Our dive teams spend their days wiping slime off ships at anchor, and it's slow, risky work. I want us to build our own tethered hull cleaning crawler: a robot that swims from the quay to the ship, settles on the side or the flat bottom, and cleans while it drives. We'd build about 40 a year for our own crews. It has to work on aluminium and glass-fibre hulls as well as steel, and it mustn't hurt the antifouling. I need 800 m² an hour on open plating, and it must keep cleaning where the hull bulges across its path to a 3 m radius. The pilot must see ahead and astern in dirty harbour water.

It runs from the surface units we already own: 400 V DC, 1,750 W, with power and data down one 10 mm tether. Crews will haul it about by that tether, so allow for 880 N anywhere from straight up to straight astern. Salt water, 50 m deep, -5 to 45 °C. If the power fails it must come up by itself. Two people have to lift it, so 40 kg at most, and it travels in a case that is 1,050 x 600 x 300 mm inside. It should also carry our 0.5 kg thickness probe head at the front, on two M5 screws 50 mm apart.

This is a premium tool: a robot that fails on the job costs us more than a good part does, but don't spend where it buys nothing. Our own small machining and sheet-metal shop will make it. Nobody there welds aluminium well, and 40 a year won't pay for injection moulding tools.

---

## What the brief turns into

- **Pressure:** 50 m of sea water is 0.5 MPa on every seal, tube and piece of foam.
- **Hauling:** 880 N at the tether's eye, up or astern.
- **Pace:** with a cleaned lane of 490 mm, 800 m² an hour needs 27 m/min.
- **Bulge:** on a 3 m radius the plating falls away by y²/6,000 mm at y from the middle.
- **Current:** 1,750 W makes 36 A at 48 V before losses, for everything on board.

## Holding on, driving and cleaning

| Question | Taken | Turned down |
|---|---|---|
| Hold | An impeller that spins a vortex against the hull, 8.3 A | Magnets: no use on aluminium or glass fibre. Three upright thrusters: 180 N for 18.9 A, and the other cleaning loads need 20 A, so 39 A in all |
| Running gear | Two belts, two sealed drives | Four driven wheels: twice the motors and shaft seals |
| Brush | Five sprung discs | One 490 mm roller: a 3 m bulge stands 10 mm higher at its middle than at its ends |
| Disc layout | Staggered, 96 mm apart across the path | One straight row: hubs are 112 mm wide but bristles sweep 106 mm, so strips stay dirty |

The brushes run ahead of the belts, which therefore roll on cleaned paint except for their outer 7 mm.

The 180 mm impeller turns at 1,200 rpm. If all the water turned with it, the pull would be ¼ρω²R² × area = 830 N. I count on a quarter to a third of that, 210 to 275 N, until it is tested. Its shroud and the skids run 12 mm off the hull.

## Brushes that follow the hull

The brush deck hangs on two arms. Two springs of about 75 N, 53 mm from the pivot, press the brushes on at a mean of 194 mm: 2 × 75 × 53 / 194 = 41 N, about 8.2 N a brush. The arms swing 15.2° down and 8.1° up between metal stops.

Each hub slides 8 mm on its own sleeve against a spring preloaded to 6.4 N, so on flat plating it rides (8.2 - 6.4) × 8 / (10.7 - 6.4) = 3.3 mm up. On the 3 m bulge the outer brushes sit 192²/6,000 = 6.1 mm lower than the middle one, which the slide covers. The raised brushes take most of the deck's force there, though, and the pins that turn them drag with 2 N on each hub, in bushes bought for a friction of at most 0.1 in water: (2 × 75 × 53 - 11.7 × 168 - 2 × 10.9 × 232) / (2 × 168) leaves the outer ones 2.8 N each. Deck springs of 58 N would leave them about 1 N before that drag and nothing after it. Bushes with a friction of 0.2 could take all of the 2.8 N too, with up to 3.9 N of drag on each raised hub. The deck's housing is foam, so that its weight hardly changes the brush force between a ship's side and its bottom.

## What each drive must give

| Axis | Needs | Has |
|---|---|---|
| Track, 100 rpm | An estimated 118 N of pull over two tracks: 3.4 N m each | 7 N m rated, 12 peak; 0.27 N m motor, 43:1 gearhead |
| Brush, 600 rpm | 10.7 N × 53 mm at a friction of 1: 0.57 N m, plus water drag | 0.8 N m rated, 2 peak |
| Attractor, 1,200 rpm | To be measured | 1.6 N m rated, 4 peak |

One turn of the 36-tooth pulley moves the belt 360 mm, so the robot crawls at 36 m/min. At 12 N m the belt's tight run pulls 209 N more than its slack one. With 95 N left in the slack run that is 400 N on the pulley, and 400 × 53.5 / 26 = 823 N on the outer 6902 bearing, which carries over 2 kN. At 12 N m the 4 mm key presses on the aluminium hub with 2 kN over 12 × 1.5 mm, or 111 MPa. Grip sets the limit: the brushes push the robot off with 41 N, so at full hold 118 N needs a friction of 118 / (275 - 41) = 0.50.

Seven bought 60 N thrusters do the swimming. Four level ones, toed 35°, give surge, sway and yaw. Three upright ones give heave, pitch and roll, and the side pair rolls the robot towards a ship's side with 2 × 60 × 0.137 = 16 N m.

## The path of the tether's pull

The eye leans back 45°, so neither limit of the pull is more than 45° off its axis. At that angle DIN 580 allows an M8 eye 95 kg, or 930 N. It stands on a 20 mm thick post, 8 mm ahead of the tail thruster's duct.

- **Post's waist:** 880 × 132 / (20 × 16.5² / 6) = 128 MPa, against a yield of about 275.
- **Post's M8 screws:** the harder loaded one takes 5.4 kN, and even the softest A4 class yields only at 36.6 × 210 = 7.7 kN.
- **Tow beam, 40 × 15 mm:** it twists with at most 880 × 0.22 / 2 = 97 N m towards each end, or 41 MPa of shear against a yield of about 160.
- **Beam's ends:** two 6 mm dowels 28 mm apart take up to 3.5 kN each, or 96 MPa on the 6 mm track plate. They are reamed through plate and beam together, so both share the load.

## Dry rooms and floating

Two 110 mm housings hold the electronics: power lies across the robot, control lies lengthwise, with the attractor's pod between them. Their 3 mm wall sees 0.5 × 55 / 3 = 9 MPa. Drive shafts run in two lip seals of a 10 bar type.

Routed foam fills the space around everything and rounds off the top. I estimate 33.7 litres displaced against 33.8 kg, which is about 0.7 kg light in sea water. Seven steel weights, on any of eight seats, trim it. The four under the cross member stand in for the probe head, and come off when it goes on.

## Pieces and how the shop makes them

| Pieces | Material | Process | What it asks |
|---|---|---|---|
| Chassis, track and deck plates | 6061-T6 | Laser, tapped in a jig | Flat parts, joined by screwed bars |
| Bars, arms, lugs, posts | 6061-T6 | Sawn, drilled or milled | Stock sections |
| Tow post | 6061-T6 | Routed plate | Corners for an 8 mm cutter |
| Tubes, caps, pod noses | 6061-T6 | Turned, hard anodised | Round seats for O-rings |
| Thruster and camera brackets | 5052-H32 | Laser and bend | Inner radius of at least one thickness |
| Drive shafts | 316 | Turned, ground, hard chromed | Steps, so no ring crosses the seals' track |
| Wheels; pulleys | HDPE; acetal | Turned; also milled | Open tooth gaps |
| Cradles, straps | Acetal | Routed plate | One 15 mm thickness |
| Floats, deck housing | PVC foam | Routed, sealed | 10.5 mm corners in the rooms |
| Skids, deck bumper | ASA | Laser, bent hot | One 2 mm thickness |
| Shroud, impeller, brush hubs, tray rings, grille | PA12 | Powder printed | No tool |
| Rubber peg rings | EPDM | Simple two-part mould | 200 a year bear that tool |

Motors, gearheads, bearings, seals, belts, thrusters, cameras, sonar, lamps and subsea connectors are bought.

## Leads, assembly and service

Twelve power leads leave one cap through penetrators, and each unplugs at its own unit. Clips and channels in the foam keep them out of the thrusters' streams. The supply lead comes finished and enters its bracket sideways, where a clamp grips its boot.

The frame comes first, then drives, belts, attractor and brush deck. Thrusters, housings, sensors and the main float follow, and the keels close the underside. The idler slides back 24 mm to free a belt. Four screws from below release the float with the keels still on.

## Check against the brief

Three things are still missed: a stern lamp, a lead for the probe head, and foam or stronger deck springs to make up for that head's weight. The model that follows has none of them yet, and all three hold up its release.

| Target | Verdict |
|---|---|
| Case 1,050 x 600 x 300 | Met: 920 x 504 x 271 with the tether off |
| 40 kg | To be weighed: my tally is about 34 |
| 800 m²/h | Lane × speed gives 1,058 before overlap and turns; to be tested |
| 3 m bulge | To be tested: the slide reaches, with 6.1 of 8 mm used, but the outer brushes press with only 2.8 N, against 8.2 N on flat plating. The tracks need a friction of 0.50 at full hold, but 118 / (210 - 41) = 0.70 at the least hold, so their grip on wet paint must be tested too; if it is less, the impeller must pull harder |
| Any hull material, paint unhurt | No magnets needed; hold and wear to be tested. The keel screws are countersunk, in countersunk sleeves: button heads would stand 0.75 mm below the skids and score the paint first |
| 50 m | To be tested: the housings' walls are lightly stressed, but the foam is rated for just 50 m, and the bought subsea units have no depth rating yet: each is ordered only with a stated depth of at least 50 m |
| 400 V, 1,750 W | Met when cleaning at rated loads, 28 A: 28 × 48 + 70 = 1,414 W. Swimming at 36 A would draw 36 × 48 + 70 = 1,800 W with the converter's loss, so the supervisor holds it to 35 A. That is still 1,750 W, with nothing left for the tether's own loss, so the limit must come down once its resistance is known. Data aren't shown to work: the modem must be matched to the buyer's surface units |
| 880 N | Met from the eye to the frame; the wire link and the grip have no rating yet, so load-test them. The robot could fall from them, so both are bought only with a stated working load of at least 880 N |
| -5 to 45 °C | To be tested: converter estimated at 82 °C in the warmest water |
| Rises without power | To be tested in a tank: it is 0.7 kg light, and 0.7 + 0.4 - 0.5 = 0.6 kg with the probe head on in place of four trim weights. If they were left on, 0.2 kg would be a thin margin. A float 7 mm lower would lack 1.1 litres of foam, or 1 kg of lift, and the head could then use up all the rest even with every weight off. The tether's weight in water has still to be taken off these figures. Under a flat bottom the robot only rises against the plating: the buyer must say whether hauling it clear by the tether will do |
| Sight ahead and astern | Ahead to be tested, with a camera, two lamps and a sonar. Astern missed: there is only a camera with no lamp, which is weak in dirty water. Still to be worked out are a lamp's seat well to one side of the camera, a way for its lead through the foam, and an eighth port in the control cap |
| Probe head | Mounting met, by two M5 threads 50 mm apart; a lead for it is missed, as no socket is free, and under a ship's bottom its weight takes up to 7 N off the brushes. On a bulge there, up to 4.9 × 280 / (2 × 168) = 4.1 N comes off each outer one, which has only 2.8 N, so the head needs foam of its own or the deck stronger springs. The sensor cap must get a port for that lead, once the head's supply and signals are known |
| Swims over, settles on side or bottom | Not shown: 16 N m turns it over only if its centre of buoyancy lies less than 16 / (33.8 × 9.81) = 0.048 m above its centre of gravity. Both must be worked out, and the side pair made stronger if it is more |
| No aluminium welds or injection tools | Met |
| Cost | Not costed |

Weak spots that stay open:

- On thick slime the tracks slip before the motors stall. Where that stops the cleaning, the tread or the hold must be improved.
- All seven thrusters at full power would need 44 A, so they are throttled.
- About half of the front pair's forward stream meets the float, so the thrust left for backing must be measured.
- In fresh water, which takes 0.8 kg of lift, the robot may not rise with the probe head on, even with all the weights off: 0.6 + 0.3 - 0.8 = 0.1 kg. If the buyer wants it used there, the float must grow.

design.py (build123d, millimetres) builds the pieces and their assembly, and ends with product, the parts list, where each made piece names the folder of its shop programs. Its other words: bodies: what moves as one, the first standing still; joins: how the copies of a body hold; joints: a tree, each at 0 in the pose drawn; stops: copies that meet at the end of a range; couples: gears, screws, belts and cables; rolls: how it runs on the floor; springs: their two ends; cables: drawn only; order: each copy with the way it comes from, and how far; show: about six seconds of the product at work; along: threaded on before the wire is fixed; yearly: how many are made in a year; spec: the ratings, loads, sizes and flows of such a product; drives: what moves each axis; tools: tool points with their payload; balances: it walks, flies, swims or balances; unit: two parts of one bought reducer or screw; tolerances: datums, sizes and fits that matter, by piece. Part 1 of 5:

FILE: design.py
"""Tethered hull cleaning crawler. Its sizes are given with X forward, Y to the left and Z away from the hull, from a point on the hull
midway between the axles. The assembly stands on the hull as its floor, turned so that the stern points to +X."""

import functools
import math

from build123d import *


UP, DOWN, FORE, AFT = (0, 0, 1), (0, 0, -1), (1, 0, 0), (-1, 0, 0)
SIDES = (-1, 1)  # right, left
BASE = (Align.CENTER, Align.CENTER, Align.MIN)
PITCH = {3: 0.5, 4: 0.7, 5: 0.8, 6: 1, 8: 1.25, 10: 1.5, 12: 1.75}
CLEAR = {3: 3.4, 4: 4.5, 5: 5.5, 6: 6.6, 8: 9}
HEXAGONS = {5: (8, 3.5), 8: (13, 5.3)}
EDGE, ROOM_R = 0.5, 10.5

# Tracks. Stations along an axle are measured outward from the track plate's inner face.
AXLE_X = 225
PLATE_Y, PLATE_T, PLATE_LOW, PLATE_HIGH, PLATE_REAR, PLATE_FRONT = 190, 6, 25, 104, -293, 348
ARCHES, ARCH_H = ((-142, -22), (22, 142)), 17  # the plate is cut away low between the wheels
BELT_PITCH, PULLEY_TEETH, BELT_W, BELT_MID = 10, 36, 50, 37
TOOTH_H, TOOTH_ROOT, TOOTH_TIP, BELT_BACK, TREAD_T, GUIDE_W, GUIDE_H = 2.5, 5.3, 3.4, 2, 5, 13, 8
PITCH_R = BELT_PITCH * PULLEY_TEETH / (2 * math.pi)
LAND_R = PITCH_R - 0.9
AXLE_Z = LAND_R + BELT_BACK + TREAD_T
WHEEL_R, WHEEL_IN, WHEEL_OUT, GUIDE_R, GUIDE_SLOT = LAND_R - TOOTH_H, 14, 60, 47.5, GUIDE_W + 1
GAP_DEPTH, GAP_R, GAP_LEAN = 3.8, 2.2, 25
BUSH_D, WHEEL_SPOT, WHEEL_SPOT_D, POCKET_D, POCKET_CIRCLE = 18, 54, 26, 24, 60
WHEEL_BORE = BUSH_D - 0.08
AXLE_D, AXLE_END, AXLE_PILOT, AXLE_FLANGE, BUSH_L = 16, 55.3, 12, 32, 11
COLLAR_D, COLLAR_L, TENSION_BOLT, LUG_X, LUG_SIZE, LUG_PITCH = 24, 10, 50, 180, (14, 34, 12), 22
SLACKEN, TIGHTEN = 24, 4  # the idler's way in its slot; the belt's rib passes over the rims once it is 21.2 back
HUB_IN, HUB_FLANGE, WEB, HUB_OUT, HUB_D, HUB_FLANGE_D, HUB_CIRCLE, RECESS_D = 36, 41, 46, 56, 24, 72, 60, 82
WASHER_D, WASHER_T, COLLAR_BORE, COUNTERBORE_D, HUB_GRIP = 22, 2, 8.5, 11, 7

# Drive pods, the same for tracks and attractor
POD_D, POD_BORE, POD_SEAT, POD_GROOVE, POD_FLANGE, POD_SPIGOT, POD_SCREW = 70, 60, 62, 58.8, 6, 16, 4.5
POD_WAIST, POD_LAND, LAND_L = 65, 63, 7  # each tube's mouth is wider than its seat, so that the O-rings pass the screw holes untouched
SNOUT_D, SNOUT_L, NOSE_BORE, POD_CIRCLE, DOWEL_R = 36, 32, 20, 50, 24
SHAFT_D, SHAFT_END, SHAFT_COLLAR, KEY_W, KEY_L, KEY_DEPTH, KEY_TOP = 12, 56.1, 18, 4, 16, 2.5, 7.8
BEARING_BORE, SEAL_TRACK, LEAD_IN = 15, 14, (31, 34)  # the shaft steps down: no ring slides over the seals' track, and no lip over a keyway
SEAT_D, KEYWAY_W, CLIP_GROOVE = BEARING_BORE + 0.005, KEY_W - 0.02, 11.5  # k5 for the bearings, P9 for the keys, DIN 471
BEARING_D, BEARING_W, BEARINGS, SEAL_D, SEAL_W, SEALS = 28, 7, (-20, 6), 24, 7, (16, 23)  # 6902 bearings with C3 clearance, 14 x 24 x 7 seals
NOSE_BACK = -POD_FLANGE - POD_SPIGOT
MOTOR_PLATE_T, GEAR_D, GEAR_L, GEAR_CIRCLE, GEAR_PILOT, GEAR_RATIO = 6, 42, 55, 37, 22, 43
GEAR_FACE = NOSE_BACK - MOTOR_PLATE_T
MOTOR_D, MOTOR_L, AIR_WAY = 58, 30, 4
MOTOR_BORE = MOTOR_D + 0.2  # thermal paste fills this gap, and that at the motor plate
TRACK_TUBE_L, ATTRACTOR_TUBE_L, POD_CAP_T, POD_CAP_BORE, DRIVER_D, DRIVER_CIRCLE, DRIVER_T = 129, 98, 8, 44, 40, 32, 5
POD_VENT, POD_ANODE = (13, 13), (-26.5, 0)
# On each driver: the sockets for the motor's phases and for its Hall loom, and their plugs. Both leads lie in one turn (angle, radius, level under the cap's floor), and let the cap come 70 out.
DRIVER_SOCKET, SOCKET_H, MOTOR_PLUG, SIGNAL_PLUG, PLUG_NOSE = 15.5, 6, (8, 14, 5), (6, 11, 4), 4
OUTLET_R, OUTLET_Z, OUTLET_SIZE = 24.5, -19.5, (5, 6, 5)
MOTOR_LOOP = ((55, 23.5, -19.5), (95, 21.5, -19.5), (135, 19.5, -19.5), (180, 18.5, -19), (225, 18, -18), (290, 18, -15))
STATOR_L, STATOR_AT, ROTOR_D, ROTOR_L = 48, -33, 36, 38
HUB_KEY, GEAR_KEY, ROTOR_KEY = 46, -37, -57

# Attractor
ATTRACTOR_Z, IMPELLER_D, VANES, VANE_H, SHROUD_LOW, SHROUD_WALL, NECK_D, EAR_R = 78, 180, 12, 14, 12, 4, 84, 106

# Frame
CHASSIS_Z, CHASSIS_T, CHASSIS_REAR, CHASSIS_FRONT = 40, 5, -186, 338
FLOOR = CHASSIS_Z + CHASSIS_T
BAR_W, BAR_H, BAR_PITCH, CROSS_X, BOW_X, STERN_X = 25, 15, 13, 160, 306, -279
POST_D, POST_WALL, POST_Y, CROSS_SCREWS, BRIDGE_Y = 12, 2.5, 88, (-130, -45, 45, 130), 168
CHASSIS_WINDOWS = ((-88, 136, 108, 86), (-98, 28, 88, 38), (112, 28, 60, 38), (233, 0, 116, 136), (193, 146, 34, 66))  # x, y, length, width
JET_WINDOW, KEEL_T, KEEL_BOSS, KEEL_REAR, FORE_KEEL_REAR, ACCESS_D = 108, 28, 4.5, -292, 76, 16
# Each keel is shod with a plastic skid, whose ends turn up at 45 degrees to the level of the frame's bars, and is screwed to the chassis plate through sleeves
SKID_T, SKID_RISE, RAMP_BACK, SINK_D = 2, 12, 5, 11.3
SKID_Z, KEEL_LOW = CHASSIS_Z - KEEL_T, CHASSIS_Z - KEEL_T + SKID_T
KEEL_SCREWS, FORE_KEEL_SCREWS = ([(x, s * y) for x, y in pair for s in SIDES] for pair in (((-130, 82), (-22, 172)), ((108, 70), (124, 176))))
COOLING_WAY, COOLING_SLOTS = ((-95, 146), (60, 36)), (-13, 0, 13)  # the sea's way up through the keel to the supply cap
ANODE_D, ANODE_T, PLATE_ANODE, WEIGHT_SIZE, WEIGHT_PITCH = 25, 10, (285, 90), (25, 60, 10), 40
CLIP_T, CLIP_WALL, CLIP_W, CLIP_REACH = 3, 1.2, 10, 11

# Tow post. It takes the tether's pull past the tail thruster, from straight up to straight astern, and stands 8 clear of its duct; 880 N astern bend it 1.7 there.
TOW_X, TOW_W, TOW_T, TOW_SCREWS = -166, 40, 20, (-178, -154)
TOW_PITCH, TOW_DOWEL_D, TOW_DOWEL_L = 28, 6, 16
TOW_FRONT, TOW_BACK, EYE_SEAT, EYE_LEAN = -151.5, -168, (-167, 240), 45

# Thrusters
DUCT_R, DUCT_L, THRUSTER_POD_D, THRUSTER_TIP, FOOT, FOOT_PITCH, TOE = 60, 52, 50, 84, 64, 20, 35
PROPELLER_PITCH = 90
THRUSTER_SOCKET, SOCKET_SEAT, SOCKET_SEAT_D = (15, 0, 48), 7, 19  # on the pod's side toward the foot, which keeps the leads off the tracks and far below the tether's hook
FILL_SCREW_AT, FILL_SCREW_D = 52, 7.6
FRONT_THRUSTER, REAR_THRUSTER, SIDE_THRUSTER, UPRIGHT_Z = (240, 134, 138), (-207, 166, 188), (64, 137, 155), 138
SHEET, BRACKET_T, BRACKET_R, BRACKET_W, BRACKET_FOOT, FOOT_TOE, STAND_HALF, STAND_HOLE, BRIDGE_HALF = 3, 5, 7.5, 40, 14, 10, 22, 39, 38
BRIDGE_HOLE, STERN_FOOT = -AXLE_X - STERN_X, 21
TAIL_THRUSTER_X = STERN_X - STERN_FOOT + FOOT
AFT_CAMERA_Y, CAMERA_H, LOG_Y = 75, 43, -118
# The supply lead goes into both legs of the left bridge from the side, by keyholes; a split clamp on the aft leg grips its boot
BOOT_Y, BOOT_Z, BOOT_D, BOOT_L, THROAT, BOOT_SQUEEZE = 6, 106, 12.4, 50, 8, 0.8
CLAMP_T, CLAMP_W, CLAMP_LOW, CLAMP_TOP, CLAMP_GAP, CLAMP_PITCH = 15, 30, -24, 9, 0.5, 21
CLAMP_MOUNTS = [(a * 9 - BOOT_Y, -17) for a in SIDES]
CLAMP_HALVES = {"Clamp base": ((2 - BOOT_Y - BRACKET_W / 2, CLAMP_W / 2), (CLAMP_LOW, 0), 0), "Clamp cap": ((-CLAMP_W / 2, CLAMP_W / 2), (CLAMP_GAP, CLAMP_TOP), -BOOT_SQUEEZE)}  # X, Y, seat

# Electronics housings
HOUSING_D, HOUSING_BORE, HOUSING_SEAT, HOUSING_LAND, HOUSING_GROOVE, HOUSING_HALF, HOUSING_Z = 110, 104, 105, 106.2, 101, 100, 103
CAP_T, CAP_SPIGOT, CAP_BORE, CAP_SCREW, CAP_RINGS, PORT_R = 8, 22, 82, 4.5, (-10.5, -17.5), 28
NOTCH_W, NOTCH_H, NOTCH_DEPTH, WASHER_SET = 12, 3, 5, 0.5
POWER_X, POWER_Y, POWER_SADDLES, CONTROL_X, CONTROL_SADDLES, SADDLE_T, SADDLE_HALF, SADDLE_SCREW, STRAP_T = -95, 20, 58, 195, 68, 15, 72, 65, 6
STRAP_EAR, CRADLE_EAR, CRADLE_SCREW, SADDLE_R = 17.5, 7, 79.5, 2.7
# A dowel in the chassis plate enters one cap of each housing, and fixes it lengthwise and about its axis, the gyro within 0.1 degrees.
# Disc springs under the straps' screws press with 180 N each, and still with 100 N when warmth and water have swollen the acetal.
HOUSING_DOWEL_L, STRAP_INSERT_D, STRAP_INSERT_L, STACK_D, STACK_H = 14, 6, 10, 10, 4.1
TRAY_T, TRAY_TOP, TRAY_HALF, TRAY_END, TRAY_EAR, TRAY_SCREW, RING_END = 2, -2, 50, 66, 13, (45, 8), 68
POWER_WIRE_WAY, CONTROL_WIRE_WAY = 72, 52  # between the trays' ears
EARTH_STUD, FRAME_EARTH, TAG_T, TAPE_T = (50, 42), (-170, 78), 0.8, 0.5
PORT_HEAD, PORT_END, PORT_TAIL, SOCKET_D, PLUG_D, PLUG_END, ELBOW_Z, ELBOW = 7, 20, 12, 14, 17, 45, 27, 30
# On the caps, X points up
SUPPLY_PORT, SUPPLY_VENT, BOND_SCREW, EARTH_SCREWS, CAP_ANODE, LINK_PORT = (18, 0), (16, 25), (4, -46), ((26, -38), (26, 38)), (0, 46.5), (33, 0)
FINGER_SIZE, FINGER_TOP, FINGER_PITCH = (126, 40, 20), -15, 22
PIPE_D, PIPE_L, PIPE_Y = 8, 125, 5
PIPE_Z = FINGER_TOP - FINGER_SIZE[2] + PIPE_D / 2
STANDOFF_L, BOARD_T, BOARD_R = 8, 1.6, 2
POWER_BOARD, POWER_HOLES, SUPERVISOR_BOARD, SUPERVISOR_HOLES, SUPERVISOR_X = (124, 76), (116, 68), (72, 56), (64, 48), -24
# The power board's outlets in two rows, from the cap inward, each with the port that it feeds and its lead's diameter
OUTLET_X, OUTLET_PITCH, OUTLET_Y = -46, 17.5, 26
OUTLET_ROWS = {-1: (("link", 5, 6.5), ("deck", 6, 7.5), ("attractor", 7, 7.5), ("front right", 11, 6.5), ("side right", 9, 6.5), ("side left", 8, 6.5)),
               1: (("right track", 4, 6.5), ("left track", 3, 6.5), ("rear left", 10, 6.5), ("tail", 2, 6.5), ("rear right", 1, 6.5), ("front left", 0, 6.5))}
OUTLETS = {role: ((OUTLET_X + k * OUTLET_PITCH, s * OUTLET_Y), port, d) for s, row in OUTLET_ROWS.items() for k, (role, port, d) in enumerate(row)}
LAMP_LEAD, SENSOR_LEAD, SUPPLY_LEAD = 3.5, 5, 7
LEADS = {"right lamp": LAMP_LEAD, "left lamp": LAMP_LEAD, **{role: d for role, (_, _, d) in OUTLETS.items()}}
INLET_PITCH, PEG_D, PEG_AT = 7.2, 3, (3.17, 8.02)  # the XT60 plug, and the pegs of a Mega-Fit socket
POWER_SOCKETS = {"modem": (-58, 0), "cap leak": (-58, 10.5), "leak out": (-58, -10.5), "ring leak": (57, 18), "supply cap": (57, -18)}
SOCKETS = {"link": (-27, 9.5), "depth": (-30, -10), "right lamp": (30, 10), "left lamp": (30, -10), "computer": (10, 20), "cap leak": (-1, -23.5), "ring leak": (22.5, -22.5)}

# Brush deck
BRUSHES = ((440, -192), (504, -96), (440, 0), (504, 96), (440, 192))
LEAD_TURNS = (135, 180, 90, 180, 225)
DECK_Z, DECK_T, DECK_TOP, DECK_END_R, DECK_FRONT, DECK_REAR, DECK_LIP, DECK_STEP, DECK_TAB = 53, 5, 108, 56, 560, 384, 90, 401, 344
WELL_D, DECK_EDGE, BUMPER_T, DECK_SCREWS = 64, 2, 2, ((504, -163), (504, 163), (420, -122), (420, 122))
PROBE_SCREWS, DECK_ANODE = ((552, -25), (552, 25)), (358, 150)
# Rooms in the deck housing, for the arms, the splitter and the leads: middle, size and ceiling
DECK_ROOMS = (((DECK_STEP - 30, 0), (60, 2 * PLATE_Y + 8), DECK_LIP), ((440, 0), (108, 216), 87), ((499, 0), (86, 250), 87), *(((408, s * 162), (48, 56), 78) for s in SIDES))
SLEEVE_TOP, SLEEVE_HOLE, SLEEVE_SEAT, SLEEVE_HEAD = 98, 9, 15, 3
BRUSH_D, BRUSH_MOTOR_D, BRUSH_MOTOR_L, BRUSH_CIRCLE, BRUSH_SHAFT, BRUSH_FLAT = 112, 50, 46, 38, 10, 4
HUB_LOW, HUB_HIGH, HUB_BOSS, HUB_BOSS_D, HUB_CEILING, HUB_WEB, TUFTS = 17, 30, 34, 64, 23, 27, 24
RING_PINS, RING_PIN_D, RING_PIN_CIRCLE = 6, 4, 80
# Each hub slides on a stepped sleeve, in two polymer bushes 27 long over both, and gives way against a spring where the hull stands high
# Three pins turn it, loose in bushes of their own: at 0.8 N m and a friction of 0.1 they drag with 2 N, against the spring's 6.4 to 10.7 N.
BRUSH_RISE, GUIDE_LOW, GUIDE_STEP, GUIDE_TOP, GUIDE_BOSS_D, GUIDE_BUSH_L, GUIDE_FLOOR = 8, 12, 29, 39, 25, 8, (15.5, 18.5)
LOWER_GUIDE, UPPER_GUIDE, PIN_BORE, BUSH_WALL, BUSH_BOND = 18, 14, 6, 1, 0.1  # a sintered bore holds no press fit: the bushes are bonded in, on mandrels that set them in line
DRIVER_PLATE_T, DRIVER_DISC, DRIVER_ARM, DRIVE_PIN_D, DRIVE_PIN_L, DRIVE_CIRCLE, PIN_BOSS_D, PIN_BOSS_TOP, DISC_CIRCLE = 3, 34, 11, 5, 18, 82, 13, 38, 50
HUB_SPRING_D, HUB_SPRING_WIRE, HUB_SPRING_COILS, HUB_SPRING_FREE = 29, 1.4, 3, 32
DRIVER_LOW = GUIDE_TOP + BRUSH_RISE
DRIVER_TOP, BRUSH_SHAFT_END = DRIVER_LOW + DRIVER_PLATE_T, GUIDE_FLOOR[1] + 0.5
PIVOT_X, PIVOT_Z, SPRING_X, ARM_Y, ARM_S, ARM_END, ARM_SCREWS = 272, 63, 325, 178.5, 20, 398, (360, 386)
PIN_D, PIN_L, SPRING_D, SPRING_WIRE, SPRING_COILS, SPRING_L, SPRING_FREE, SPRING_SEAT = 8, 25, 16, 1.7, 11, 39, 72, 4
SPRING_LUG, SPRING_LUG_PITCH, SPLITTER_X, SPLITTER_SIZE, SPLITTER_PITCH = (40, 25, 30), 28, 377, (66, 24, 22), 22
DROP, LIFT = PIVOT_Z - ARM_S / 2 - CHASSIS_Z, 10.5  # each arm's room to the bow bar below it and the spring lug above it; two springs of 75 N press the brushes on with about 41 N
SPRING_LOW, SPRING_LUG_Z, SPRING_LUG_SCREW = PIVOT_Z + ARM_S / 2 - SPRING_SEAT, PIVOT_Z + ARM_S / 2 + LIFT, 10
SPRING_POCKET = SPRING_LOW + SPRING_L - SPRING_LUG_Z

# Float. With the keel and flank floats and the trim weights it leaves the robot 0.7 to 1.2 kg light in sea water, by the weight of the foam's coat, and level within about 4 degrees: it rises when the power fails.
# Rows: x, height of the crown, fall of the top at FLOAT_SPAN from the middle. Plan: x, y, corner radius.
FLOAT_Z, FLOAT_SPAN, FLOAT_EDGE, WELL_EDGE = 130, 240, 8, 4
FLOAT_ROWS = ((-280, 145, 90), (-220, 199, 95), (-160, 236, 105), (-100, 252, 110), (-40, 255, 112), (20, 251, 108), (80, 245, 101),
              (140, 238, 102), (200, 231, 115), (260, 225, 128), (320, 220, 135), (380, 216, 135), (440, 213, 135), (500, 210, 135))
FORK_X, FORK_HALF, FORK_FOOT, FORK_LEAN = -214, 66, 156, 20  # above its foot the fork's hollow leans forward
FLOAT_PLAN = ((-258, FORK_HALF, 11), (-258, 92, 11), (-192, 94, 40), (-140, 132, 40), (-112, 172, 30), (-140, 226, 14), (100, 226, 30), (140, 166, 80),
              (174, 100, 50), (226, 62, 30), (280, 92, 50), (390, 88, 300), (468, 76, 22))
SIDE_WELL_D, CROWN_D, CROWN_WELL_D, CROWN_SEAT, INSERT_D, INSERT_L = 130, 134, 80, 237, 14, 24
NOSE_RAMP, NOSE_VENT, WELL_POCKET, WELL_POCKET_D, WELL_POCKET_Z, WELL_DRAIN = ((290, FLOAT_Z), (470, 162)), (385, 172), (90, 201), 24, 146, (92, 205)
SHELF_Z, SHELF_T, MAST_X, MAST_SIZE, MAST_PITCH, LAMP_AT, SENSOR_X, SONAR_Y, CAMERA_Y = 138, 4, 322, (30, 15), 18, (405, 112), 425, -22, 36

# Flank floats. Plan: x, y from the middle, corner radius. Rooms from above: middle, size and floor; from below: middle, size and ceiling.
FLANK_TOP, FLANK_SCREWS = FLOAT_Z - 0.5, ((-70, 58), (-70, 92), (-140, 58), (-140, 92))
FLANK_PLAN = ((-296, 62, 3), (-296, 148, 3), (-159, 148, ROOM_R), (-159, PLATE_Y, 3), (-14, PLATE_Y, 3), (-14, 112, ROOM_R), (8, 104, 10), (36, 76, 5), (36, 44, 3), (-18, 44, 3), (-18, 68, ROOM_R), (-184, 68, 20), (-204, 62, 20))
TUBE_STEPS = ((100, 40), (80, 51), (46, 58))  # a housing's room in foam: width, and reach from its axis
bed = lambda length: [((POWER_X, 0), (width, length), HOUSING_Z - reach) for width, reach in ((114, 31), *TUBE_STEPS)]
FLANK_ROOMS = {-1: (*bed(200), ((-90, 120), (112, 64), 59), ((-33, 104), (46, 96), 72), ((-1, 83), (70, 62), 80), ((4, 58), (90, 44), 80), ((-222, 108), (174, 22), 119)),  # the drives' leads, and ways for them
               1: (*bed(272), ((-88, COOLING_WAY[0][1]), (168, COOLING_WAY[1][1]), 64), (*COOLING_WAY, FLOOR),  # open fore, aft and below, so that the sea flows past the supply cap
                   ((-128, 152), (104, 54), 98), ((-275, 72), (80, 60), FLOOR), ((-210, 66), (70, 36), 104), ((-184, 110), (28, 96), 118))}  # supply lead with room to pull its plug, aft camera, and a way between them
UNDER_FLANKS = (*(((-AXLE_X, 105), (width, 120), ceiling) for width, ceiling in ((76, 85), (62, 94), (42, 100))), ((-284, 110), (52, 120), 56), ((TOW_X, 130), (22, 22), 50),
                ((-19, POWER_SADDLES), (26, 22), 57), ((-12, SIDE_THRUSTER[1]), (40, 52), 57))
FLANK_UNDERSIDE = {-1: (*UNDER_FLANKS, ((-193, 100), (36, 106), 96), ((-165, 130), (60, 44), 96)), 1: UNDER_FLANKS}  # on the right, with a way for the pods' leads


def circle_of(count, diameter, start=0):
    return [(diameter / 2 * math.cos(a), diameter / 2 * math.sin(a)) for a in (math.radians(start + 360 * k / count) for k in range(count))]


def corners(length, width, x=0, y=0):
    return [(x + a * length / 2, y + b * width / 2) for a in SIDES for b in SIDES]


def frame(origin, z=UP, x=None):
    return Location(Plane(origin, z_dir=z, x_dir=x or (UP if abs(z[0]) > 0.9 else FORE)))


def drilled(at, along, d, depth, **more):
    return {"at": list(at), "along": list(along), "d": d, "depth": depth, **more}


def tapped(at, along, size, length, through=False):
    """A metric thread; a blind one is drilled three pitches deeper."""
    return drilled(at, along, round(size - PITCH[size], 2), length if through else length + 3 * PITCH[size], tap=size, tap_depth=length, through=through)


def radial(diameter, z):
    """Three places round a tube, each with the way in."""
    return [((u * diameter / 2, v * diameter / 2, z), (-u, -v, 0)) for u, v in circle_of(3, 2)]


def drill(holes):
    """Cuts holes into the piece that is being built, those of one size together."""
    patterns = {}
    for h in holes:
        patterns.setdefault(tuple(h.get(k, 0) for k in ("d", "depth", "tap", "tap_depth", "ream", "countersink", "through")), []).append(frame(h["at"], h["along"]))
    for (d, depth, tap, tap_depth, ream, countersink, through), places in patterns.items():
        with Locations(*places):
            if tap or ream:
                Cylinder((tap or ream) / 2, tap_depth or depth - (0 if through else 0.5), align=BASE, mode=Mode.SUBTRACT)
            if not (through and (tap or ream)):
                Cylinder(d / 2, depth, align=BASE, mode=Mode.SUBTRACT)
            if countersink:
                Cone(countersink / 2, 0, countersink / 2, align=BASE, mode=Mode.SUBTRACT)


def half_section(*points):
    """The outline (r, z) of a round piece; a third number chamfers that corner."""
    with BuildSketch(Plane.XZ) as outline:
        Polygon(*[p[:2] for p in points], align=None)
        for p in points:
            if len(p) > 2:
                chamfer(outline.vertices().sort_by_distance((p[0], p[1], 0))[0], p[2])
    return outline.sketch


def rounded(*points):
    """A flat outline (x, y); a third number rounds that corner."""
    with BuildSketch() as outline:
        Polygon(*[p[:2] for p in points], align=None)
        for p in points:
            if len(p) > 2:
                fillet(outline.vertices().sort_by_distance((p[0], p[1], 0))[0], p[2])
    return outline.sketch


def mirrored(points):
    return [*points, *((p[0], -p[1], *p[2:]) for p in reversed(points))]


def groove(outer, root, middle, width):
    """Four corners of a groove, in the order of rising z."""
    return [(outer / 2, middle - width / 2), (root / 2, middle - width / 2), (root / 2, middle + width / 2), (outer / 2, middle + width / 2)]


def mouth(wide, seat, z, way):
    """The bore of a tube's end at z, from its face inward."""
    return [(wide / 2, z, EDGE), (wide / 2, z + way * (LAND_L + 0.4)), (seat / 2, z + way * (LAND_L + 1.4))]


def land(wide, seat, z):
    """The thicker part of a spigot, under its flange at z."""
    return [(seat / 2 - 0.05, z - LAND_L), (wide / 2 - 0.05, z - LAND_L, 0.3), (wide / 2 - 0.05, z)]


def rod(d, z0, z1, mode=Mode.ADD, at=((0, 0),)):
    with Locations(*[(x, y, z0) for x, y in at]):
        Cylinder(d / 2, z1 - z0, align=BASE, mode=mode)


def keyway(*places, width=KEYWAY_W):
    with BuildSketch(Plane.YZ.offset(SHAFT_D / 2 - KEY_DEPTH)) as slots:
        with Locations(*[(0, z) for z in places]):
            SlotOverall(KEY_L, width, rotation=90)
    return slots.sketch


def keyed_bore(z):
    with BuildSketch(Plane.XY.offset(z)) as bore:
        Circle(SHAFT_D / 2 + 0.01)
        Rectangle(KEY_TOP, KEY_W, align=(Align.MIN, Align.CENTER))
    return bore.sketch


def bolt_places(place, points, z, way=UP):
    return [place * frame((x, y, z), way) for x, y in points]


# Where the units stand

def axle(s, x):
    return frame((x, s * PLATE_Y, AXLE_Z), (0, s, 0))


def point(place, *p):
    return tuple((place * Pos(*p)).position)


def way_of(place, *v):
    return tuple(round(c, 6) for c in (place * Pos(*v)).position - place.position)


def level_thruster(centre, s, ahead):
    """Z runs from the duct to the motor pod, X to the foot."""
    return frame((centre[0], s * centre[1], centre[2]), (ahead * math.cos(math.radians(TOE)), s * math.sin(math.radians(TOE)), 0), DOWN)


ATTRACTOR = frame((0, 0, ATTRACTOR_Z), DOWN)
FRONT_THRUSTERS = [level_thruster(FRONT_THRUSTER, s, -1) for s in SIDES]
REAR_THRUSTERS = [level_thruster(REAR_THRUSTER, s, 1) for s in SIDES]
SIDE_WELLS = [(SIDE_THRUSTER[0], s * SIDE_THRUSTER[1]) for s in SIDES]
UPRIGHT_THRUSTERS = [*(frame((x, y, SIDE_THRUSTER[2]), DOWN, AFT) for x, y in SIDE_WELLS), frame((TAIL_THRUSTER_X, 0, UPRIGHT_Z), UP, AFT)]
FRONT_STANDS = [Location((FRONT_THRUSTER[0], s * FRONT_THRUSTER[1], FLOOR), 90 - s * TOE) for s in SIDES]
CAMERA_STAND = Location((STERN_X, AFT_CAMERA_Y, FLOOR), 90)
BRIDGES = [Pos(-AXLE_X, s * BRIDGE_Y, FLOOR) for s in SIDES]
SIDE_BRACKETS = [Location((x - FOOT - BRACKET_T, y, FLOOR), 180) for x, y in SIDE_WELLS]
STERN_BRACKETS = [Pos(STERN_X - STERN_FOOT, y, FLOOR) for y in (0, LOG_Y)]
POWER, CONTROL = Location((POWER_X, POWER_Y, HOUSING_Z), 90), Pos(CONTROL_X, 0, HOUSING_Z)
SADDLES = [housing * frame((middle + a * half - SADDLE_T / 2, 0, 0), FORE, (0, 1, 0)) for housing, middle, half in ((POWER, -POWER_Y, POWER_SADDLES), (CONTROL, 0, CONTROL_SADDLES)) for a in SIDES]
EYE = Location((EYE_SEAT[0], 0, EYE_SEAT[1]), (0, -EYE_LEAN, 0))
# The clips that keep leads out of the thrusters' streams: each lead with its clips' screws. Z stands on the face, and the lead lies on the +X side, along Y.
CLIPS = {"front right": (Location((128, -100, FLOOR), 215),), "front left": (Location((128, 100, FLOOR), 145),),
         "side right": (Pos(53, -74, FLOOR),), "side left": (Pos(53, 74, FLOOR),),
         "deck": (Location((90, -64, FLOOR), -90), Location((186, -88, FLOOR), 90)), "tail": (frame((-159.5, -TOW_T / 2, 176), (0, -1, 0), AFT),),
         "right lamp": (frame((372, -44, SHELF_Z), DOWN, AFT),), "left lamp": (frame((372, 44, SHELF_Z), DOWN, AFT),)}

# Hole patterns
STAND_FEET, BRIDGE_FEET = [(a * STAND_HOLE, 0) for a in SIDES], [(a * BRIDGE_HOLE, 0) for a in SIDES]
BRACKET_FEET, STERN_FEET = ([(foot, a * FOOT_PITCH / 2) for a in SIDES] for foot in (BRACKET_FOOT, STERN_FOOT))
BRACKET_HOLES = [UPRIGHT_Z - FLOOR + k * FOOT_PITCH / 2 for k in (-3, -1, 1)]
FOOT_HOLES = [a * FOOT_PITCH / 2 for a in SIDES]
POSTS = [(x, s * POST_Y) for x in (TOW_X, CROSS_X) for s in SIDES]
MAST_SCREWS = [(MAST_X + a * MAST_PITCH / 2, 0) for a in SIDES]
SHROUD_EARS = circle_of(4, 2 * EAR_R)
ANODES = [(CROSS_X, s * BRIDGE_Y) for s in SIDES]
WEIGHT_HOLES = [(0, a * WEIGHT_PITCH / 2) for a in SIDES]
STRAP_SCREWS, CRADLE_SCREWS = ([point(place, a * half, 0, SADDLE_T / 2)[:2] for place in SADDLES for a in SIDES] for half in (SADDLE_SCREW, CRADLE_SCREW))
POWER_PORTS, CONTROL_PORTS, SENSOR_PORTS = [*circle_of(9, 68), *circle_of(3, 26, 0)], [LINK_PORT, *circle_of(6, 2 * PORT_R)[1:], (0, 0)], [(0, s * PORT_R) for s in SIDES]
HOUSING_DOWELS = [point(housing, -HOUSING_HALF - CAP_T / 2, 0, 0)[:2] for housing in (POWER, CONTROL)]
CLAMP_SCREWS = [a * CLAMP_PITCH / 2 for a in SIDES]
FINGER_SCREWS = [(FINGER_TOP - FINGER_SIZE[2] / 2, s * FINGER_PITCH / 2) for s in SIDES]
BAR_ENDS = [(x + a * BAR_PITCH / 2, z - BAR_H / 2) for x, z in ((CROSS_X, CHASSIS_Z), (BOW_X, CHASSIS_Z), (STERN_X, FLOOR)) for a in SIDES]
TOW_END, TOW_DOWELS = (TOW_X, CHASSIS_Z - BAR_H / 2), [(TOW_X + a * TOW_PITCH / 2, CHASSIS_Z - BAR_H / 2) for a in SIDES]
LUG_SCREWS = [(LUG_X, AXLE_Z + a * LUG_PITCH / 2) for a in SIDES]
SPRING_LUG_SCREWS = [(SPRING_X + a * SPRING_LUG_PITCH / 2, SPRING_LUG_Z + SPRING_LUG_SCREW) for a in SIDES]
SPLITTER_SCREWS = [(SPLITTER_X + a * SPLITTER_PITCH / 2, 0) for a in SIDES]
SPLITTER_SOCKETS = [frame((k * SPLITTER_PITCH, s * (SPLITTER_SIZE[1] / 2 - PORT_HEAD), SPLITTER_SIZE[2] / 2), (0, s, 0)) for s in SIDES for k in (-1, 0, 1)]
DRIVE_PINS, DISC_SCREWS = circle_of(3, DRIVE_CIRCLE, 30), circle_of(3, DISC_CIRCLE, 90)
BRUSH_PLACES = [Location((x, y, 0), turn) for (x, y), turn in zip(BRUSHES, LEAD_TURNS)]
BRUSH_SCREWS = circle_of(4, BRUSH_CIRCLE, 45)
SHELF_SENSORS = [(SENSOR_X, SONAR_Y), (SENSOR_X, CAMERA_Y), *((LAMP_AT[0], s * LAMP_AT[1]) for s in SIDES)]
# Bought modules on the trays: size, place, screw pitch
MODEM = ((32, 70, 12), (-46, 0), (24, 50))
COMPUTER, GYRO, SWITCH = ((76, 56, 24), (-26, 0), (48, 30)), ((44, 44, 30), (41, 0), (36, 36)), ((44, 68, 12), (41, 0), (30, 58))
SWITCH_SOCKETS = [frame((SWITCH[0][0] / 2, s * 24, SWITCH[0][2] / 2), FORE) for s in SIDES]
module_screws = lambda module: [(module[1][0] + a * module[2][0] / 2, module[1][1] + a * module[2][1] / 2) for a in SIDES]
CONVERTER_SIZE, CONVERTER_X, CONVERTER_SCREWS = (111, 36, 10), 32, corners(100, 26)


def on_floor(places, points):
    return [point(place, x, y, 0)[:2] for place in places for x, y in points]


def clip_holes(*roles):
    return [tuple(place.position)[:2] for role in roles for place in CLIPS[role]]


def bar_ends():
    return [tapped((a * BAR_PITCH / 2, s * PLATE_Y, -BAR_H / 2), (0, -s, 0), 5, 12) for s in SIDES for a in SIDES]


def reamed(at, along, d, depth, **more):
    return drilled(at, along, round(d - 0.2, 1), depth, ream=d, **more)


def bar_holes(threads=(), clear=()):
    """Through a bar: M5 threads at each y, and (x, y, size) for screws that pass."""
    return [*(tapped((0, y, 0), DOWN, 5, BAR_H, True) for y in threads), *(drilled((x, y, 0), DOWN, CLEAR[size], BAR_H, through=True) for x, y, size in clear)]


def cap_holes(ports):
    return [*(tapped((x, y, CAP_T), DOWN, 10, CAP_T, True) for x, y in ports), *(tapped(at, way, 4, 7) for at, way in radial(HOUSING_LAND - 0.1, -CAP_SCREW))]


def tube_holes(diameter, size, *levels):
    return [drilled(at, way, CLEAR[size], 7, through=True) for z in levels for at, way in radial(diameter, z)]


TRAY_THREADS = [tapped((TRAY_SCREW[1], s * TRAY_SCREW[0], -CAP_SPIGOT), UP, 3, 7) for s in SIDES]
WEIGHT_THREADS = [y + dy for y in CROSS_SCREWS for _, dy in WEIGHT_HOLES]
DOWEL_SEAT, ANODE_THREAD = reamed((-HOUSING_D / 2, 0, CAP_T / 2), FORE, 4.02, 8), tapped((*CAP_ANODE, CAP_T), DOWN, 5, 7.5)
KEEL_ACCESS = [*POSTS[:2], (TOW_SCREWS[1], 0), *on_floor(BRIDGES, BRIDGE_FEET[1:])]
POD_CAP_HOLES = [tapped((0, 0, POD_CAP_T), DOWN, 10, POD_CAP_T, True), tapped((*POD_VENT, POD_CAP_T), DOWN, 6, POD_CAP_T, True), tapped((*POD_ANODE, POD_CAP_T), DOWN, 5, 7.5),
                 *(tapped(at, way, 3, 4.7) for at, way in radial(POD_LAND - 0.1, -POD_SCREW)), *(tapped((x, y, 0), UP, 3, 4) for x, y in circle_of(2, DRIVER_CIRCLE, 90))]
HOLES = {
    "Track plate": [tapped((PIVOT_X, PIVOT_Z, PLATE_T), DOWN, 6, PLATE_T, True), *(tapped((x, z, PLATE_T), DOWN, 5, PLATE_T, True) for x, z in (PLATE_ANODE, FRAME_EARTH)),
                    *(reamed((x, z, PLATE_T), DOWN, TOW_DOWEL_D + 0.01, PLATE_T, through=True) for x, z in TOW_DOWELS), drilled((*TOW_END, PLATE_T), DOWN, CLEAR[8], PLATE_T, through=True)],
    "Chassis plate": [*(tapped((x, y, FLOOR), DOWN, 5, CHASSIS_T, True) for x, y in (*SHROUD_EARS, *CRADLE_SCREWS, *on_floor(SIDE_BRACKETS, BRACKET_FEET), *KEEL_SCREWS, *FORE_KEEL_SCREWS,
                                                                                     *clip_holes("front right", "front left", "side right", "side left", "deck"))),
                      *(reamed((x, y, FLOOR), DOWN, 3.98, CHASSIS_T, through=True) for x, y in HOUSING_DOWELS)],
    "Cross member": [*bar_ends(), *bar_holes((*CROSS_SCREWS, *WEIGHT_THREADS), [(0, s * y, size) for y, size in ((POST_Y, 6), (BRIDGE_Y, 5)) for s in SIDES])],
    "Bow bar": [*bar_ends(), *bar_holes((*CROSS_SCREWS, *WEIGHT_THREADS), [(MAST_SCREWS[0][0] - BOW_X, 0, 5)])],
    "Tow beam": [*(drilled((0, s * PLATE_Y, -BAR_H / 2), (0, -s, 0), 8 - PITCH[8], 18, tap=8, tap_depth=16) for s in SIDES),
                 *(reamed((x - TOW_X, s * PLATE_Y, -BAR_H / 2), (0, -s, 0), TOW_DOWEL_D - 0.02, TOW_DOWEL_L - PLATE_T + 0.5) for x, _ in TOW_DOWELS for s in SIDES),
                 *bar_holes(CROSS_SCREWS, [*((x - TOW_X, 0, 8) for x in TOW_SCREWS), *((x, s * y, size) for x, y, size in ((0, POST_Y, 6), (BRIDGE_HOLE - AXLE_X - TOW_X, BRIDGE_Y, 5)) for s in SIDES)]),
                 *(drilled((POWER_X - CRADLE_SCREW - TOW_X, s * POWER_SADDLES, 0), DOWN, 6, 1.5) for s in SIDES)],  # room under the cradles' screws
    "Stern bar": [*bar_ends(), *bar_holes([y for _, y in on_floor(STERN_BRACKETS, STERN_FEET)], [(0, y, 5) for y in (-BRIDGE_Y, BRIDGE_Y, AFT_CAMERA_Y - STAND_HOLE, AFT_CAMERA_Y + STAND_HOLE)])],
    "Tow post": [*(tapped((x, FLOOR, TOW_T / 2), (0, 1, 0), 8, 17) for x in TOW_SCREWS), tapped((*tuple(CLIPS["tail"][0].position)[::2], TOW_T), DOWN, 5, 8),
                 tapped((*EYE_SEAT, TOW_T / 2), (*way_of(EYE, *DOWN)[::2], 0), 8, 27, True)],
    "Trim weight": [drilled((x, y, 0), DOWN, CLEAR[5], WEIGHT_SIZE[2], through=True) for x, y in WEIGHT_HOLES],
    "Keel float": [drilled((x, y, CHASSIS_Z), DOWN, d, CHASSIS_Z - KEEL_LOW, through=True) for d, holes in ((ACCESS_D, KEEL_ACCESS), (SLEEVE_HOLE, KEEL_SCREWS)) for x, y in holes],
    "Fore keel float": [drilled((x, y, CHASSIS_Z), DOWN, SLEEVE_HOLE, CHASSIS_Z - KEEL_LOW, through=True) for x, y in FORE_KEEL_SCREWS],
    "Clamp base": [*(tapped((x, 0, CLAMP_T / 2), (0, -1, 0), 4, 8.5) for x in CLAMP_SCREWS), *(drilled((x, y, CLAMP_T), DOWN, CLEAR[5], CLAMP_T, through=True) for x, y in CLAMP_MOUNTS)],
    "Clamp cap": [drilled((x, CLAMP_TOP, CLAMP_T / 2), (0, -1, 0), CLEAR[4], CLAMP_TOP - CLAMP_GAP, through=True) for x in CLAMP_SCREWS],
    "Brush driver": [reamed((x, y, DRIVER_TOP), DOWN, DRIVE_PIN_D - 0.03, DRIVER_PLATE_T, through=True) for x, y in DRIVE_PINS],
    **{name: [drilled((TOW_X, s * POST_Y, FLANK_TOP), DOWN, POST_D + 1, FLANK_TOP - FLOOR, through=True), *(drilled((x, s * PLATE_Y, z), (0, -s, 0), 3, 14) for x, z in FLANK_SCREWS)]
       for s, name in zip(SIDES, ("Right flank float", "Left flank float"))},
    "Pod nose": [*(tapped((x, y, 0), DOWN, 5, 8) for x, y in circle_of(4, POD_CIRCLE, 45)), *(tapped(at, way, 3, 7) for at, way in radial(POD_LAND - 0.1, -POD_FLANGE - POD_SCREW)),
                 *(drilled((0, s * DOWEL_R, NOSE_BACK), UP, 3.8, 5.5, ream=3.98) for s in SIDES)],
    "Motor plate": [*(drilled((x, y, NOSE_BACK), DOWN, CLEAR[3], MOTOR_PLATE_T, countersink=6.8, through=True) for x, y in circle_of(4, GEAR_CIRCLE, 45)),
                    *(drilled((0, s * DOWEL_R, NOSE_BACK), DOWN, 4.1, MOTOR_PLATE_T, through=True) for s in SIDES)],
    "Pod cap": POD_CAP_HOLES,
    "Track pod tube": tube_holes(POD_D, 3, POD_SCREW, TRACK_TUBE_L - POD_SCREW),
    "Attractor tube": tube_holes(POD_D, 3, POD_SCREW, ATTRACTOR_TUBE_L - POD_SCREW),
    "Track shaft": [tapped((0, 0, SHAFT_END), DOWN, 5, 11.5)],
    "Attractor shaft": [tapped((0, 0, SHAFT_END), DOWN, 5, 11.5)],
    "Drive hub": [tapped((x, y, WEB), DOWN, 5, WEB - HUB_FLANGE, True) for x, y in circle_of(4, HUB_CIRCLE, 45)],
    "Axle": [tapped((0, 0, 1), UP, 8, 16), tapped((0, 0, AXLE_END), DOWN, 5, 11.5)],
    "Tension lug": [tapped((LUG_SIZE[0] / 2, 0, -LUG_SIZE[2] / 2), AFT, 5, LUG_SIZE[0], True), *(tapped((0, a * LUG_PITCH / 2, 0), DOWN, 5, LUG_SIZE[2], True) for a in SIDES)],
    **{name: [drilled((x, y, BRACKET_T), DOWN, CLEAR[5], BRACKET_T, through=True) for x, y in feet] for name, feet in (("Stern bracket", STERN_FEET), ("Side bracket", BRACKET_FEET))},
    "Housing tube": tube_holes(HOUSING_D, 4, CAP_SCREW - HOUSING_HALF, HOUSING_HALF - CAP_SCREW),
    "Power cap": [*cap_holes(POWER_PORTS), *TRAY_THREADS, DOWEL_SEAT],
    "Supply cap": [*cap_holes((SUPPLY_PORT, SUPPLY_VENT)), tapped((*BOND_SCREW, CAP_T), DOWN, 4, 8.5), *(tapped((x, y, -CAP_SPIGOT), UP, 4, 8.5) for x, y in EARTH_SCREWS),
                   *(drilled((x, y, CAP_T), DOWN, CLEAR[5], CAP_T, through=True) for x, y in FINGER_SCREWS), ANODE_THREAD],
    "Control cap": [*cap_holes(CONTROL_PORTS), *TRAY_THREADS, ANODE_THREAD, DOWEL_SEAT],
    "Sensor cap": cap_holes(SENSOR_PORTS),
    "Cold finger": [*(tapped((HOUSING_HALF, y, z), AFT, 5, 13.5) for z, y in FINGER_SCREWS),
                    *(drilled((CONVERTER_X + x, y, FINGER_TOP), DOWN, CLEAR[3], FINGER_SIZE[2], through=True) for x, y in CONVERTER_SCREWS)],
    "Cradle": [*(drilled((a * SADDLE_SCREW, -1, SADDLE_T / 2), (0, -1, 0), STRAP_INSERT_D, 15) for a in SIDES),
               *(drilled((a * CRADLE_SCREW, FLOOR - HOUSING_Z, SADDLE_T / 2), (0, 1, 0), CLEAR[5], CRADLE_EAR, through=True) for a in SIDES)],
    "Strap": [drilled((a * SADDLE_SCREW, STRAP_EAR, SADDLE_T / 2), (0, -1, 0), CLEAR[5], STRAP_EAR, through=True) for a in SIDES],
    "Deck plate": [tapped((x, y, DECK_Z + DECK_T), DOWN, 5, DECK_T, True) for x, y in (*DECK_SCREWS, *PROBE_SCREWS, DECK_ANODE)],
    "Deck arm": [*(tapped((x - PIVOT_X, 0, DECK_Z + DECK_T - PIVOT_Z), UP, 5, 9) for x in ARM_SCREWS), drilled((0, -ARM_S / 2, 0), (0, 1, 0), 9.8, ARM_S, ream=9.96, through=True)],
    "Spring lug": [tapped((a * SPRING_LUG_PITCH / 2, PLATE_Y - ARM_Y, SPRING_LUG_SCREW), (0, -1, 0), 5, 10) for a in SIDES],
    "Shelf mast": [tapped((x - MAST_X, 0, z), way, 5, 13) for x, _ in MAST_SCREWS for z, way in ((0, UP), (SHELF_Z - FLOOR, DOWN))],
    "Sensor shelf": [tapped((x, y, SHELF_Z + SHELF_T), DOWN, 5, SHELF_T, True) for x, y in clip_holes("right lamp", "left lamp")],
    "Float": [*(drilled((x, y, FLOAT_Z), UP, INSERT_D, INSERT_L + 5) for x, y in POSTS), *(drilled((NOSE_VENT[0], s * 90, NOSE_VENT[1]), (0, -s, 0), 5, 34, through=True) for s in SIDES),
              *(drilled((WELL_DRAIN[0], s * WELL_DRAIN[1], WELL_POCKET_Z), DOWN, 5, WELL_POCKET_Z - FLOAT_Z, through=True) for s in SIDES)],
    "Float insert": [tapped((0, 0, 0), UP, 6, 18)],
}


# Frame

def make_track_plate():
    with BuildPart() as part:
        with BuildSketch():
            arches = [p for a, b in ARCHES for p in ((a, PLATE_LOW, 10), (a + ARCH_H, PLATE_LOW + ARCH_H, 10), (b - ARCH_H, PLATE_LOW + ARCH_H, 10), (b, PLATE_LOW, 10))]
            add(rounded((PLATE_REAR, PLATE_LOW, 4), *arches, (PLATE_FRONT, PLATE_LOW, 20), (PLATE_FRONT, PLATE_HIGH, 4), (PLATE_REAR + 38, PLATE_HIGH, 20), (PLATE_REAR, 60, 20)))
            with Locations((-AXLE_X, AXLE_Z)):
                Circle(SNOUT_D / 2 + 0.15, mode=Mode.SUBTRACT)
                with Locations(*circle_of(4, POD_CIRCLE, 45)):
                    Circle(CLEAR[5] / 2, mode=Mode.SUBTRACT)
            with Locations((0, AXLE_Z)):
                Circle(AXLE_PILOT / 2 + 0.15, mode=Mode.SUBTRACT)
            with Locations((AXLE_X + (TIGHTEN - SLACKEN) / 2, AXLE_Z)):
                SlotCenterToCenter(SLACKEN + TIGHTEN, AXLE_PILOT + 0.3, mode=Mode.SUBTRACT)
            for size, holes in ((4, FLANK_SCREWS), (5, (*BAR_ENDS, *LUG_SCREWS, *SPRING_LUG_SCREWS))):
                with Locations(*holes):
                    Circle(CLEAR[size] / 2, mode=Mode.SUBTRACT)
        extrude(amount=PLATE_T)
        drill(HOLES["Track plate"])
    return part.part


def make_bar(name, width=BAR_W):
    with BuildPart() as part:
        Box(width, 2 * PLATE_Y, BAR_H, align=(Align.CENTER, Align.CENTER, Align.MAX))
        drill(HOLES[name])
    return part.part


def make_tow_beam():
    return make_bar("Tow beam", TOW_W)


def make_bow_bar():
    """Ties the track plates ahead of the idlers, and is the deck's lower stop."""
    return make_bar("Bow bar")


def make_cross_member():
    return make_bar("Cross member")


def make_stern_bar():
    return make_bar("Stern bar")

def make_tow_post():
    """Its outline is drawn in X and Z of the robot."""
    heel, toe = TOW_X - TOW_W / 2, TOW_X + TOW_W / 2
    low, high = (point(EYE, a * 14, 0, 0)[::2] for a in SIDES)
    with BuildPart() as part:
        with BuildSketch():
            add(rounded((heel, FLOOR), (toe, FLOOR), (toe, 68, 20), (TOW_FRONT, 86, 20), (TOW_FRONT, high[1], 3), (*high, 3), (*low, 3), (low[0], 222, 20), (TOW_BACK, 204, 20),
                        (TOW_BACK, 108, 60), (heel, 68, 20)))
        extrude(amount=TOW_T)
        drill(HOLES["Tow post"])
    return part.part


def make_chassis_plate():
    (jet_x, jet_y), edge, bow = SIDE_WELLS[1], PLATE_Y - 1, BOW_X + BAR_W / 2
    r = JET_WINDOW / 2
    with BuildPart() as part:
        with BuildSketch(Plane.XY.offset(CHASSIS_Z)):
            add(rounded(*mirrored([(CHASSIS_REAR, edge, 5), (jet_x - r, edge, 5), (jet_x - r, jet_y - r, r - 4), (jet_x + r, jet_y - r, r - 4), (jet_x + r, edge, 5),
                                   (278, edge, 5), (290, 160, 10), (bow, 150, 5), (bow, 30, 10), (CHASSIS_FRONT, 14, 5)])))
            Circle(NECK_D / 2 + 0.5, mode=Mode.SUBTRACT)
            for x, y, *size in CHASSIS_WINDOWS:
                with Locations(*{(x, s * y) for s in SIDES}):
                    RectangleRounded(*size, 10, mode=Mode.SUBTRACT)
            with Locations(*(Location(point(place, 0, 0, 0)[:2], place.orientation.Z) for place in FRONT_STANDS)):  # way for the driver
                RectangleRounded(32, 44, 10, mode=Mode.SUBTRACT)
            for size, holes in ((5, (*on_floor(FRONT_STANDS, STAND_FEET), *on_floor(BRIDGES, BRIDGE_FEET[1:]), *MAST_SCREWS, *ANODES, *((x, y) for x in (TOW_X, CROSS_X, BOW_X) for y in CROSS_SCREWS))),
                                (6, POSTS), (8, [(x, 0) for x in TOW_SCREWS])):
                with Locations(*holes):
                    Circle(CLEAR[size] / 2, mode=Mode.SUBTRACT)
        extrude(amount=CHASSIS_T)
        drill(HOLES["Chassis plate"])
    return part.part


def make_trim_weight():
    """100 g in water."""
    with BuildPart() as part:
        Box(*WEIGHT_SIZE, align=(Align.CENTER, Align.CENTER, Align.MAX))
        drill(HOLES["Trim weight"])
    return part.part


def cut_rooms(rooms, face, r):
    """Cuts rooms (middle, size, depth's level) into the piece that is being built, from the level of its face."""
    for at, size, level in rooms:
        with BuildSketch(Plane.XY.offset(face)) as room:
            with Locations(at):
                RectangleRounded(*size, r)
        extrude(room.sketch, level - face, mode=Mode.SUBTRACT)


def round_shroud(plan):
    """A keel's plan, less the room of the shroud and its ears."""
    with BuildSketch() as cut:
        add(plan)
        Circle(IMPELLER_D / 2 + SHROUD_WALL + 4.5, mode=Mode.SUBTRACT)
        with PolarLocations(EAR_R - 10, 4):
            RectangleRounded(40, 24, 7, mode=Mode.SUBTRACT)
    return cut.sketch


KEEL_FRONT, FORE_KEEL_FRONT = SIDE_THRUSTER[0] - JET_WINDOW / 2 - 1, CROSS_X - BAR_W / 2 - 1
KEEL_ENDS, FORE_KEEL_ENDS = ((KEEL_REAR, -1), (KEEL_FRONT, 1)), ((FORE_KEEL_FRONT, 1),)  # where each lip ends, and the way it points


def keel_plan(past=-RAMP_BACK):
    """past: how far it reaches beyond the ends of the skid's lips."""
    r, edge, ear = JET_WINDOW / 2, PLATE_Y - 1, EAR_R + 10
    rear, front, fork, screw = KEEL_REAR - past, KEEL_FRONT + past, TAIL_THRUSTER_X + r, TOW_SCREWS[0] + ACCESS_D / 2
    return round_shroud(rounded(*mirrored([(screw, 8, 7), (fork - 2, 8), (fork - 2, r, r - 9), (rear, r), (rear, edge), (front, edge), (front, ear), (-5, ear)])[::-1]))


def fore_keel_plan(past=-RAMP_BACK):
    (x, y), r, edge = SIDE_WELLS[1], JET_WINDOW / 2 + 1, PLATE_Y - 1
    return round_shroud(rounded(*mirrored([(FORE_KEEL_REAR, y - r, 3), (x + r, y - r, 38), (x + r, y + 15, 20), (x + r - 13, edge, 3), (FORE_KEEL_FRONT + past, edge)])[::-1]))


def skid_line(ends):
    """A skid's underside in X and Z, from aft forward."""
    lips = [p for x, way in ends for p in ((x, SKID_Z + SKID_RISE), (x - way * SKID_RISE, SKID_Z))]
    return sorted(lips if len(ends) > 1 else [(0, SKID_Z), *lips])


def ramp_foot(x, way):
    """Where the foam's slope leaves its underside, a glue line behind the lip."""
    return x - way * (SKID_RISE + 2)


def cut_keel_underside(ends, screws):
    """Cuts the slopes behind the skid's lips, and the seats of the sleeves, into the keel that is being built."""
    for x, way in ends:
        foot = ramp_foot(x, way)
        extrude(Plane.XZ * rounded((foot, KEEL_LOW), (foot + way * SKID_RISE, KEEL_LOW), (foot + way * SKID_RISE, KEEL_LOW + SKID_RISE)), PLATE_Y, both=True, mode=Mode.SUBTRACT)
    rod(SLEEVE_SEAT, KEEL_LOW, KEEL_LOW + SLEEVE_HEAD, Mode.SUBTRACT, screws)


def skid_plan(past):
    with BuildSketch() as plan:
        add(keel_plan(past))
        with Locations(*KEEL_ACCESS, *KEEL_SCREWS):
            Circle(ACCESS_D / 2, mode=Mode.SUBTRACT)
        (x, y), (length, _) = COOLING_WAY
        with Locations(*[(x, y + dy) for dy in COOLING_SLOTS]):
            SlotOverall(length - 6, 9, mode=Mode.SUBTRACT)
    return plan.sketch


def fore_skid_plan(past):
    with BuildSketch() as plan:
        add(fore_keel_plan(past))
        with Locations(*FORE_KEEL_SCREWS):
            Circle(SLEEVE_SEAT / 2, mode=Mode.SUBTRACT)
    return plan.sketch


def make_skid(plan, ends):
    """Takes the knocks of barnacles and fittings, and rides up over them; it is changed with its keel."""
    with BuildPart() as part:
        extrude(sheet_section(skid_line(ends), SKID_T, SKID_T), PLATE_Y, both=True)
        extrude(plan(1), CHASSIS_Z, dir=UP, mode=Mode.INTERSECT)
    return part.part


def make_keel_skid():
    return make_skid(skid_plan, KEEL_ENDS)


def make_fore_keel_skid():
    return make_skid(fore_skid_plan, FORE_KEEL_ENDS)


KEEL_ROOMS = (*(((x, 0), (length, 2 * PLATE_Y + 24), floor) for x, length, floor in ((STERN_X, BAR_W + 2, 27), (-AXLE_X, 56, 27), (TOW_X, TOW_W + 2, CHASSIS_Z - BAR_H - 0.5))),  # under bar, pods and beam
              (*COOLING_WAY, KEEL_LOW - 0.5))


def keel_face():
    """What is cut away round the two bosses that stand in the chassis plate's aft windows."""
    with BuildSketch(Plane.XY.offset(CHASSIS_Z)) as face:
        with Locations(((KEEL_REAR + KEEL_FRONT) / 2, 0)):
            RectangleRounded(KEEL_FRONT - KEEL_REAR + 24, 2 * PLATE_Y + 32, ROOM_R)
        x, y, length, width = CHASSIS_WINDOWS[0]
        with Locations((x, -y), (x, y)):
            RectangleRounded(length - 2, width - 2, 9, mode=Mode.SUBTRACT)
    return face.sketch


def make_keel_float():
    """Fills the underside aft, clear of the shroud and the upright thrusters' jets."""
    with BuildPart() as part:
        extrude(Plane.XY.offset(KEEL_LOW) * keel_plan(), CHASSIS_Z - KEEL_LOW + KEEL_BOSS, dir=UP)
        extrude(keel_face(), KEEL_BOSS, mode=Mode.SUBTRACT)
        cut_rooms(KEEL_ROOMS, CHASSIS_Z + KEEL_BOSS, ROOM_R)
        cut_keel_underside(KEEL_ENDS, KEEL_SCREWS)
        drill(HOLES["Keel float"])
    return part.part


def make_fore_keel_float():
    with BuildPart() as part:
        extrude(Plane.XY.offset(KEEL_LOW) * fore_keel_plan(), CHASSIS_Z - KEEL_LOW, dir=UP)
        cut_keel_underside(FORE_KEEL_ENDS, FORE_KEEL_SCREWS)
        drill(HOLES["Fore keel float"])
    return part.part


def flank_plan(s):
    return rounded(*[(x, s * y, r) for x, y, r in FLANK_PLAN][::-s])


def flank_rooms(s, rooms):
    return [((x, s * y), size, level) for (x, y), size, level in rooms[s]]


def make_flank_float(s, name):
    """Fills the room round one end of the power housing and over a pod, and carries the leads there in its ways."""
    with BuildPart() as part:
        extrude(Plane.XY.offset(FLOOR) * flank_plan(s), FLANK_TOP - FLOOR, dir=UP)
        cut_rooms(flank_rooms(s, FLANK_ROOMS), FLANK_TOP, ROOM_R)
        cut_rooms(flank_rooms(s, FLANK_UNDERSIDE), FLOOR, ROOM_R)
        drill(HOLES[name])
    return part.part


def make_right_flank_float():
    return make_flank_float(-1, "Right flank float")


def make_left_flank_float():
    return make_flank_float(1, "Left flank float")
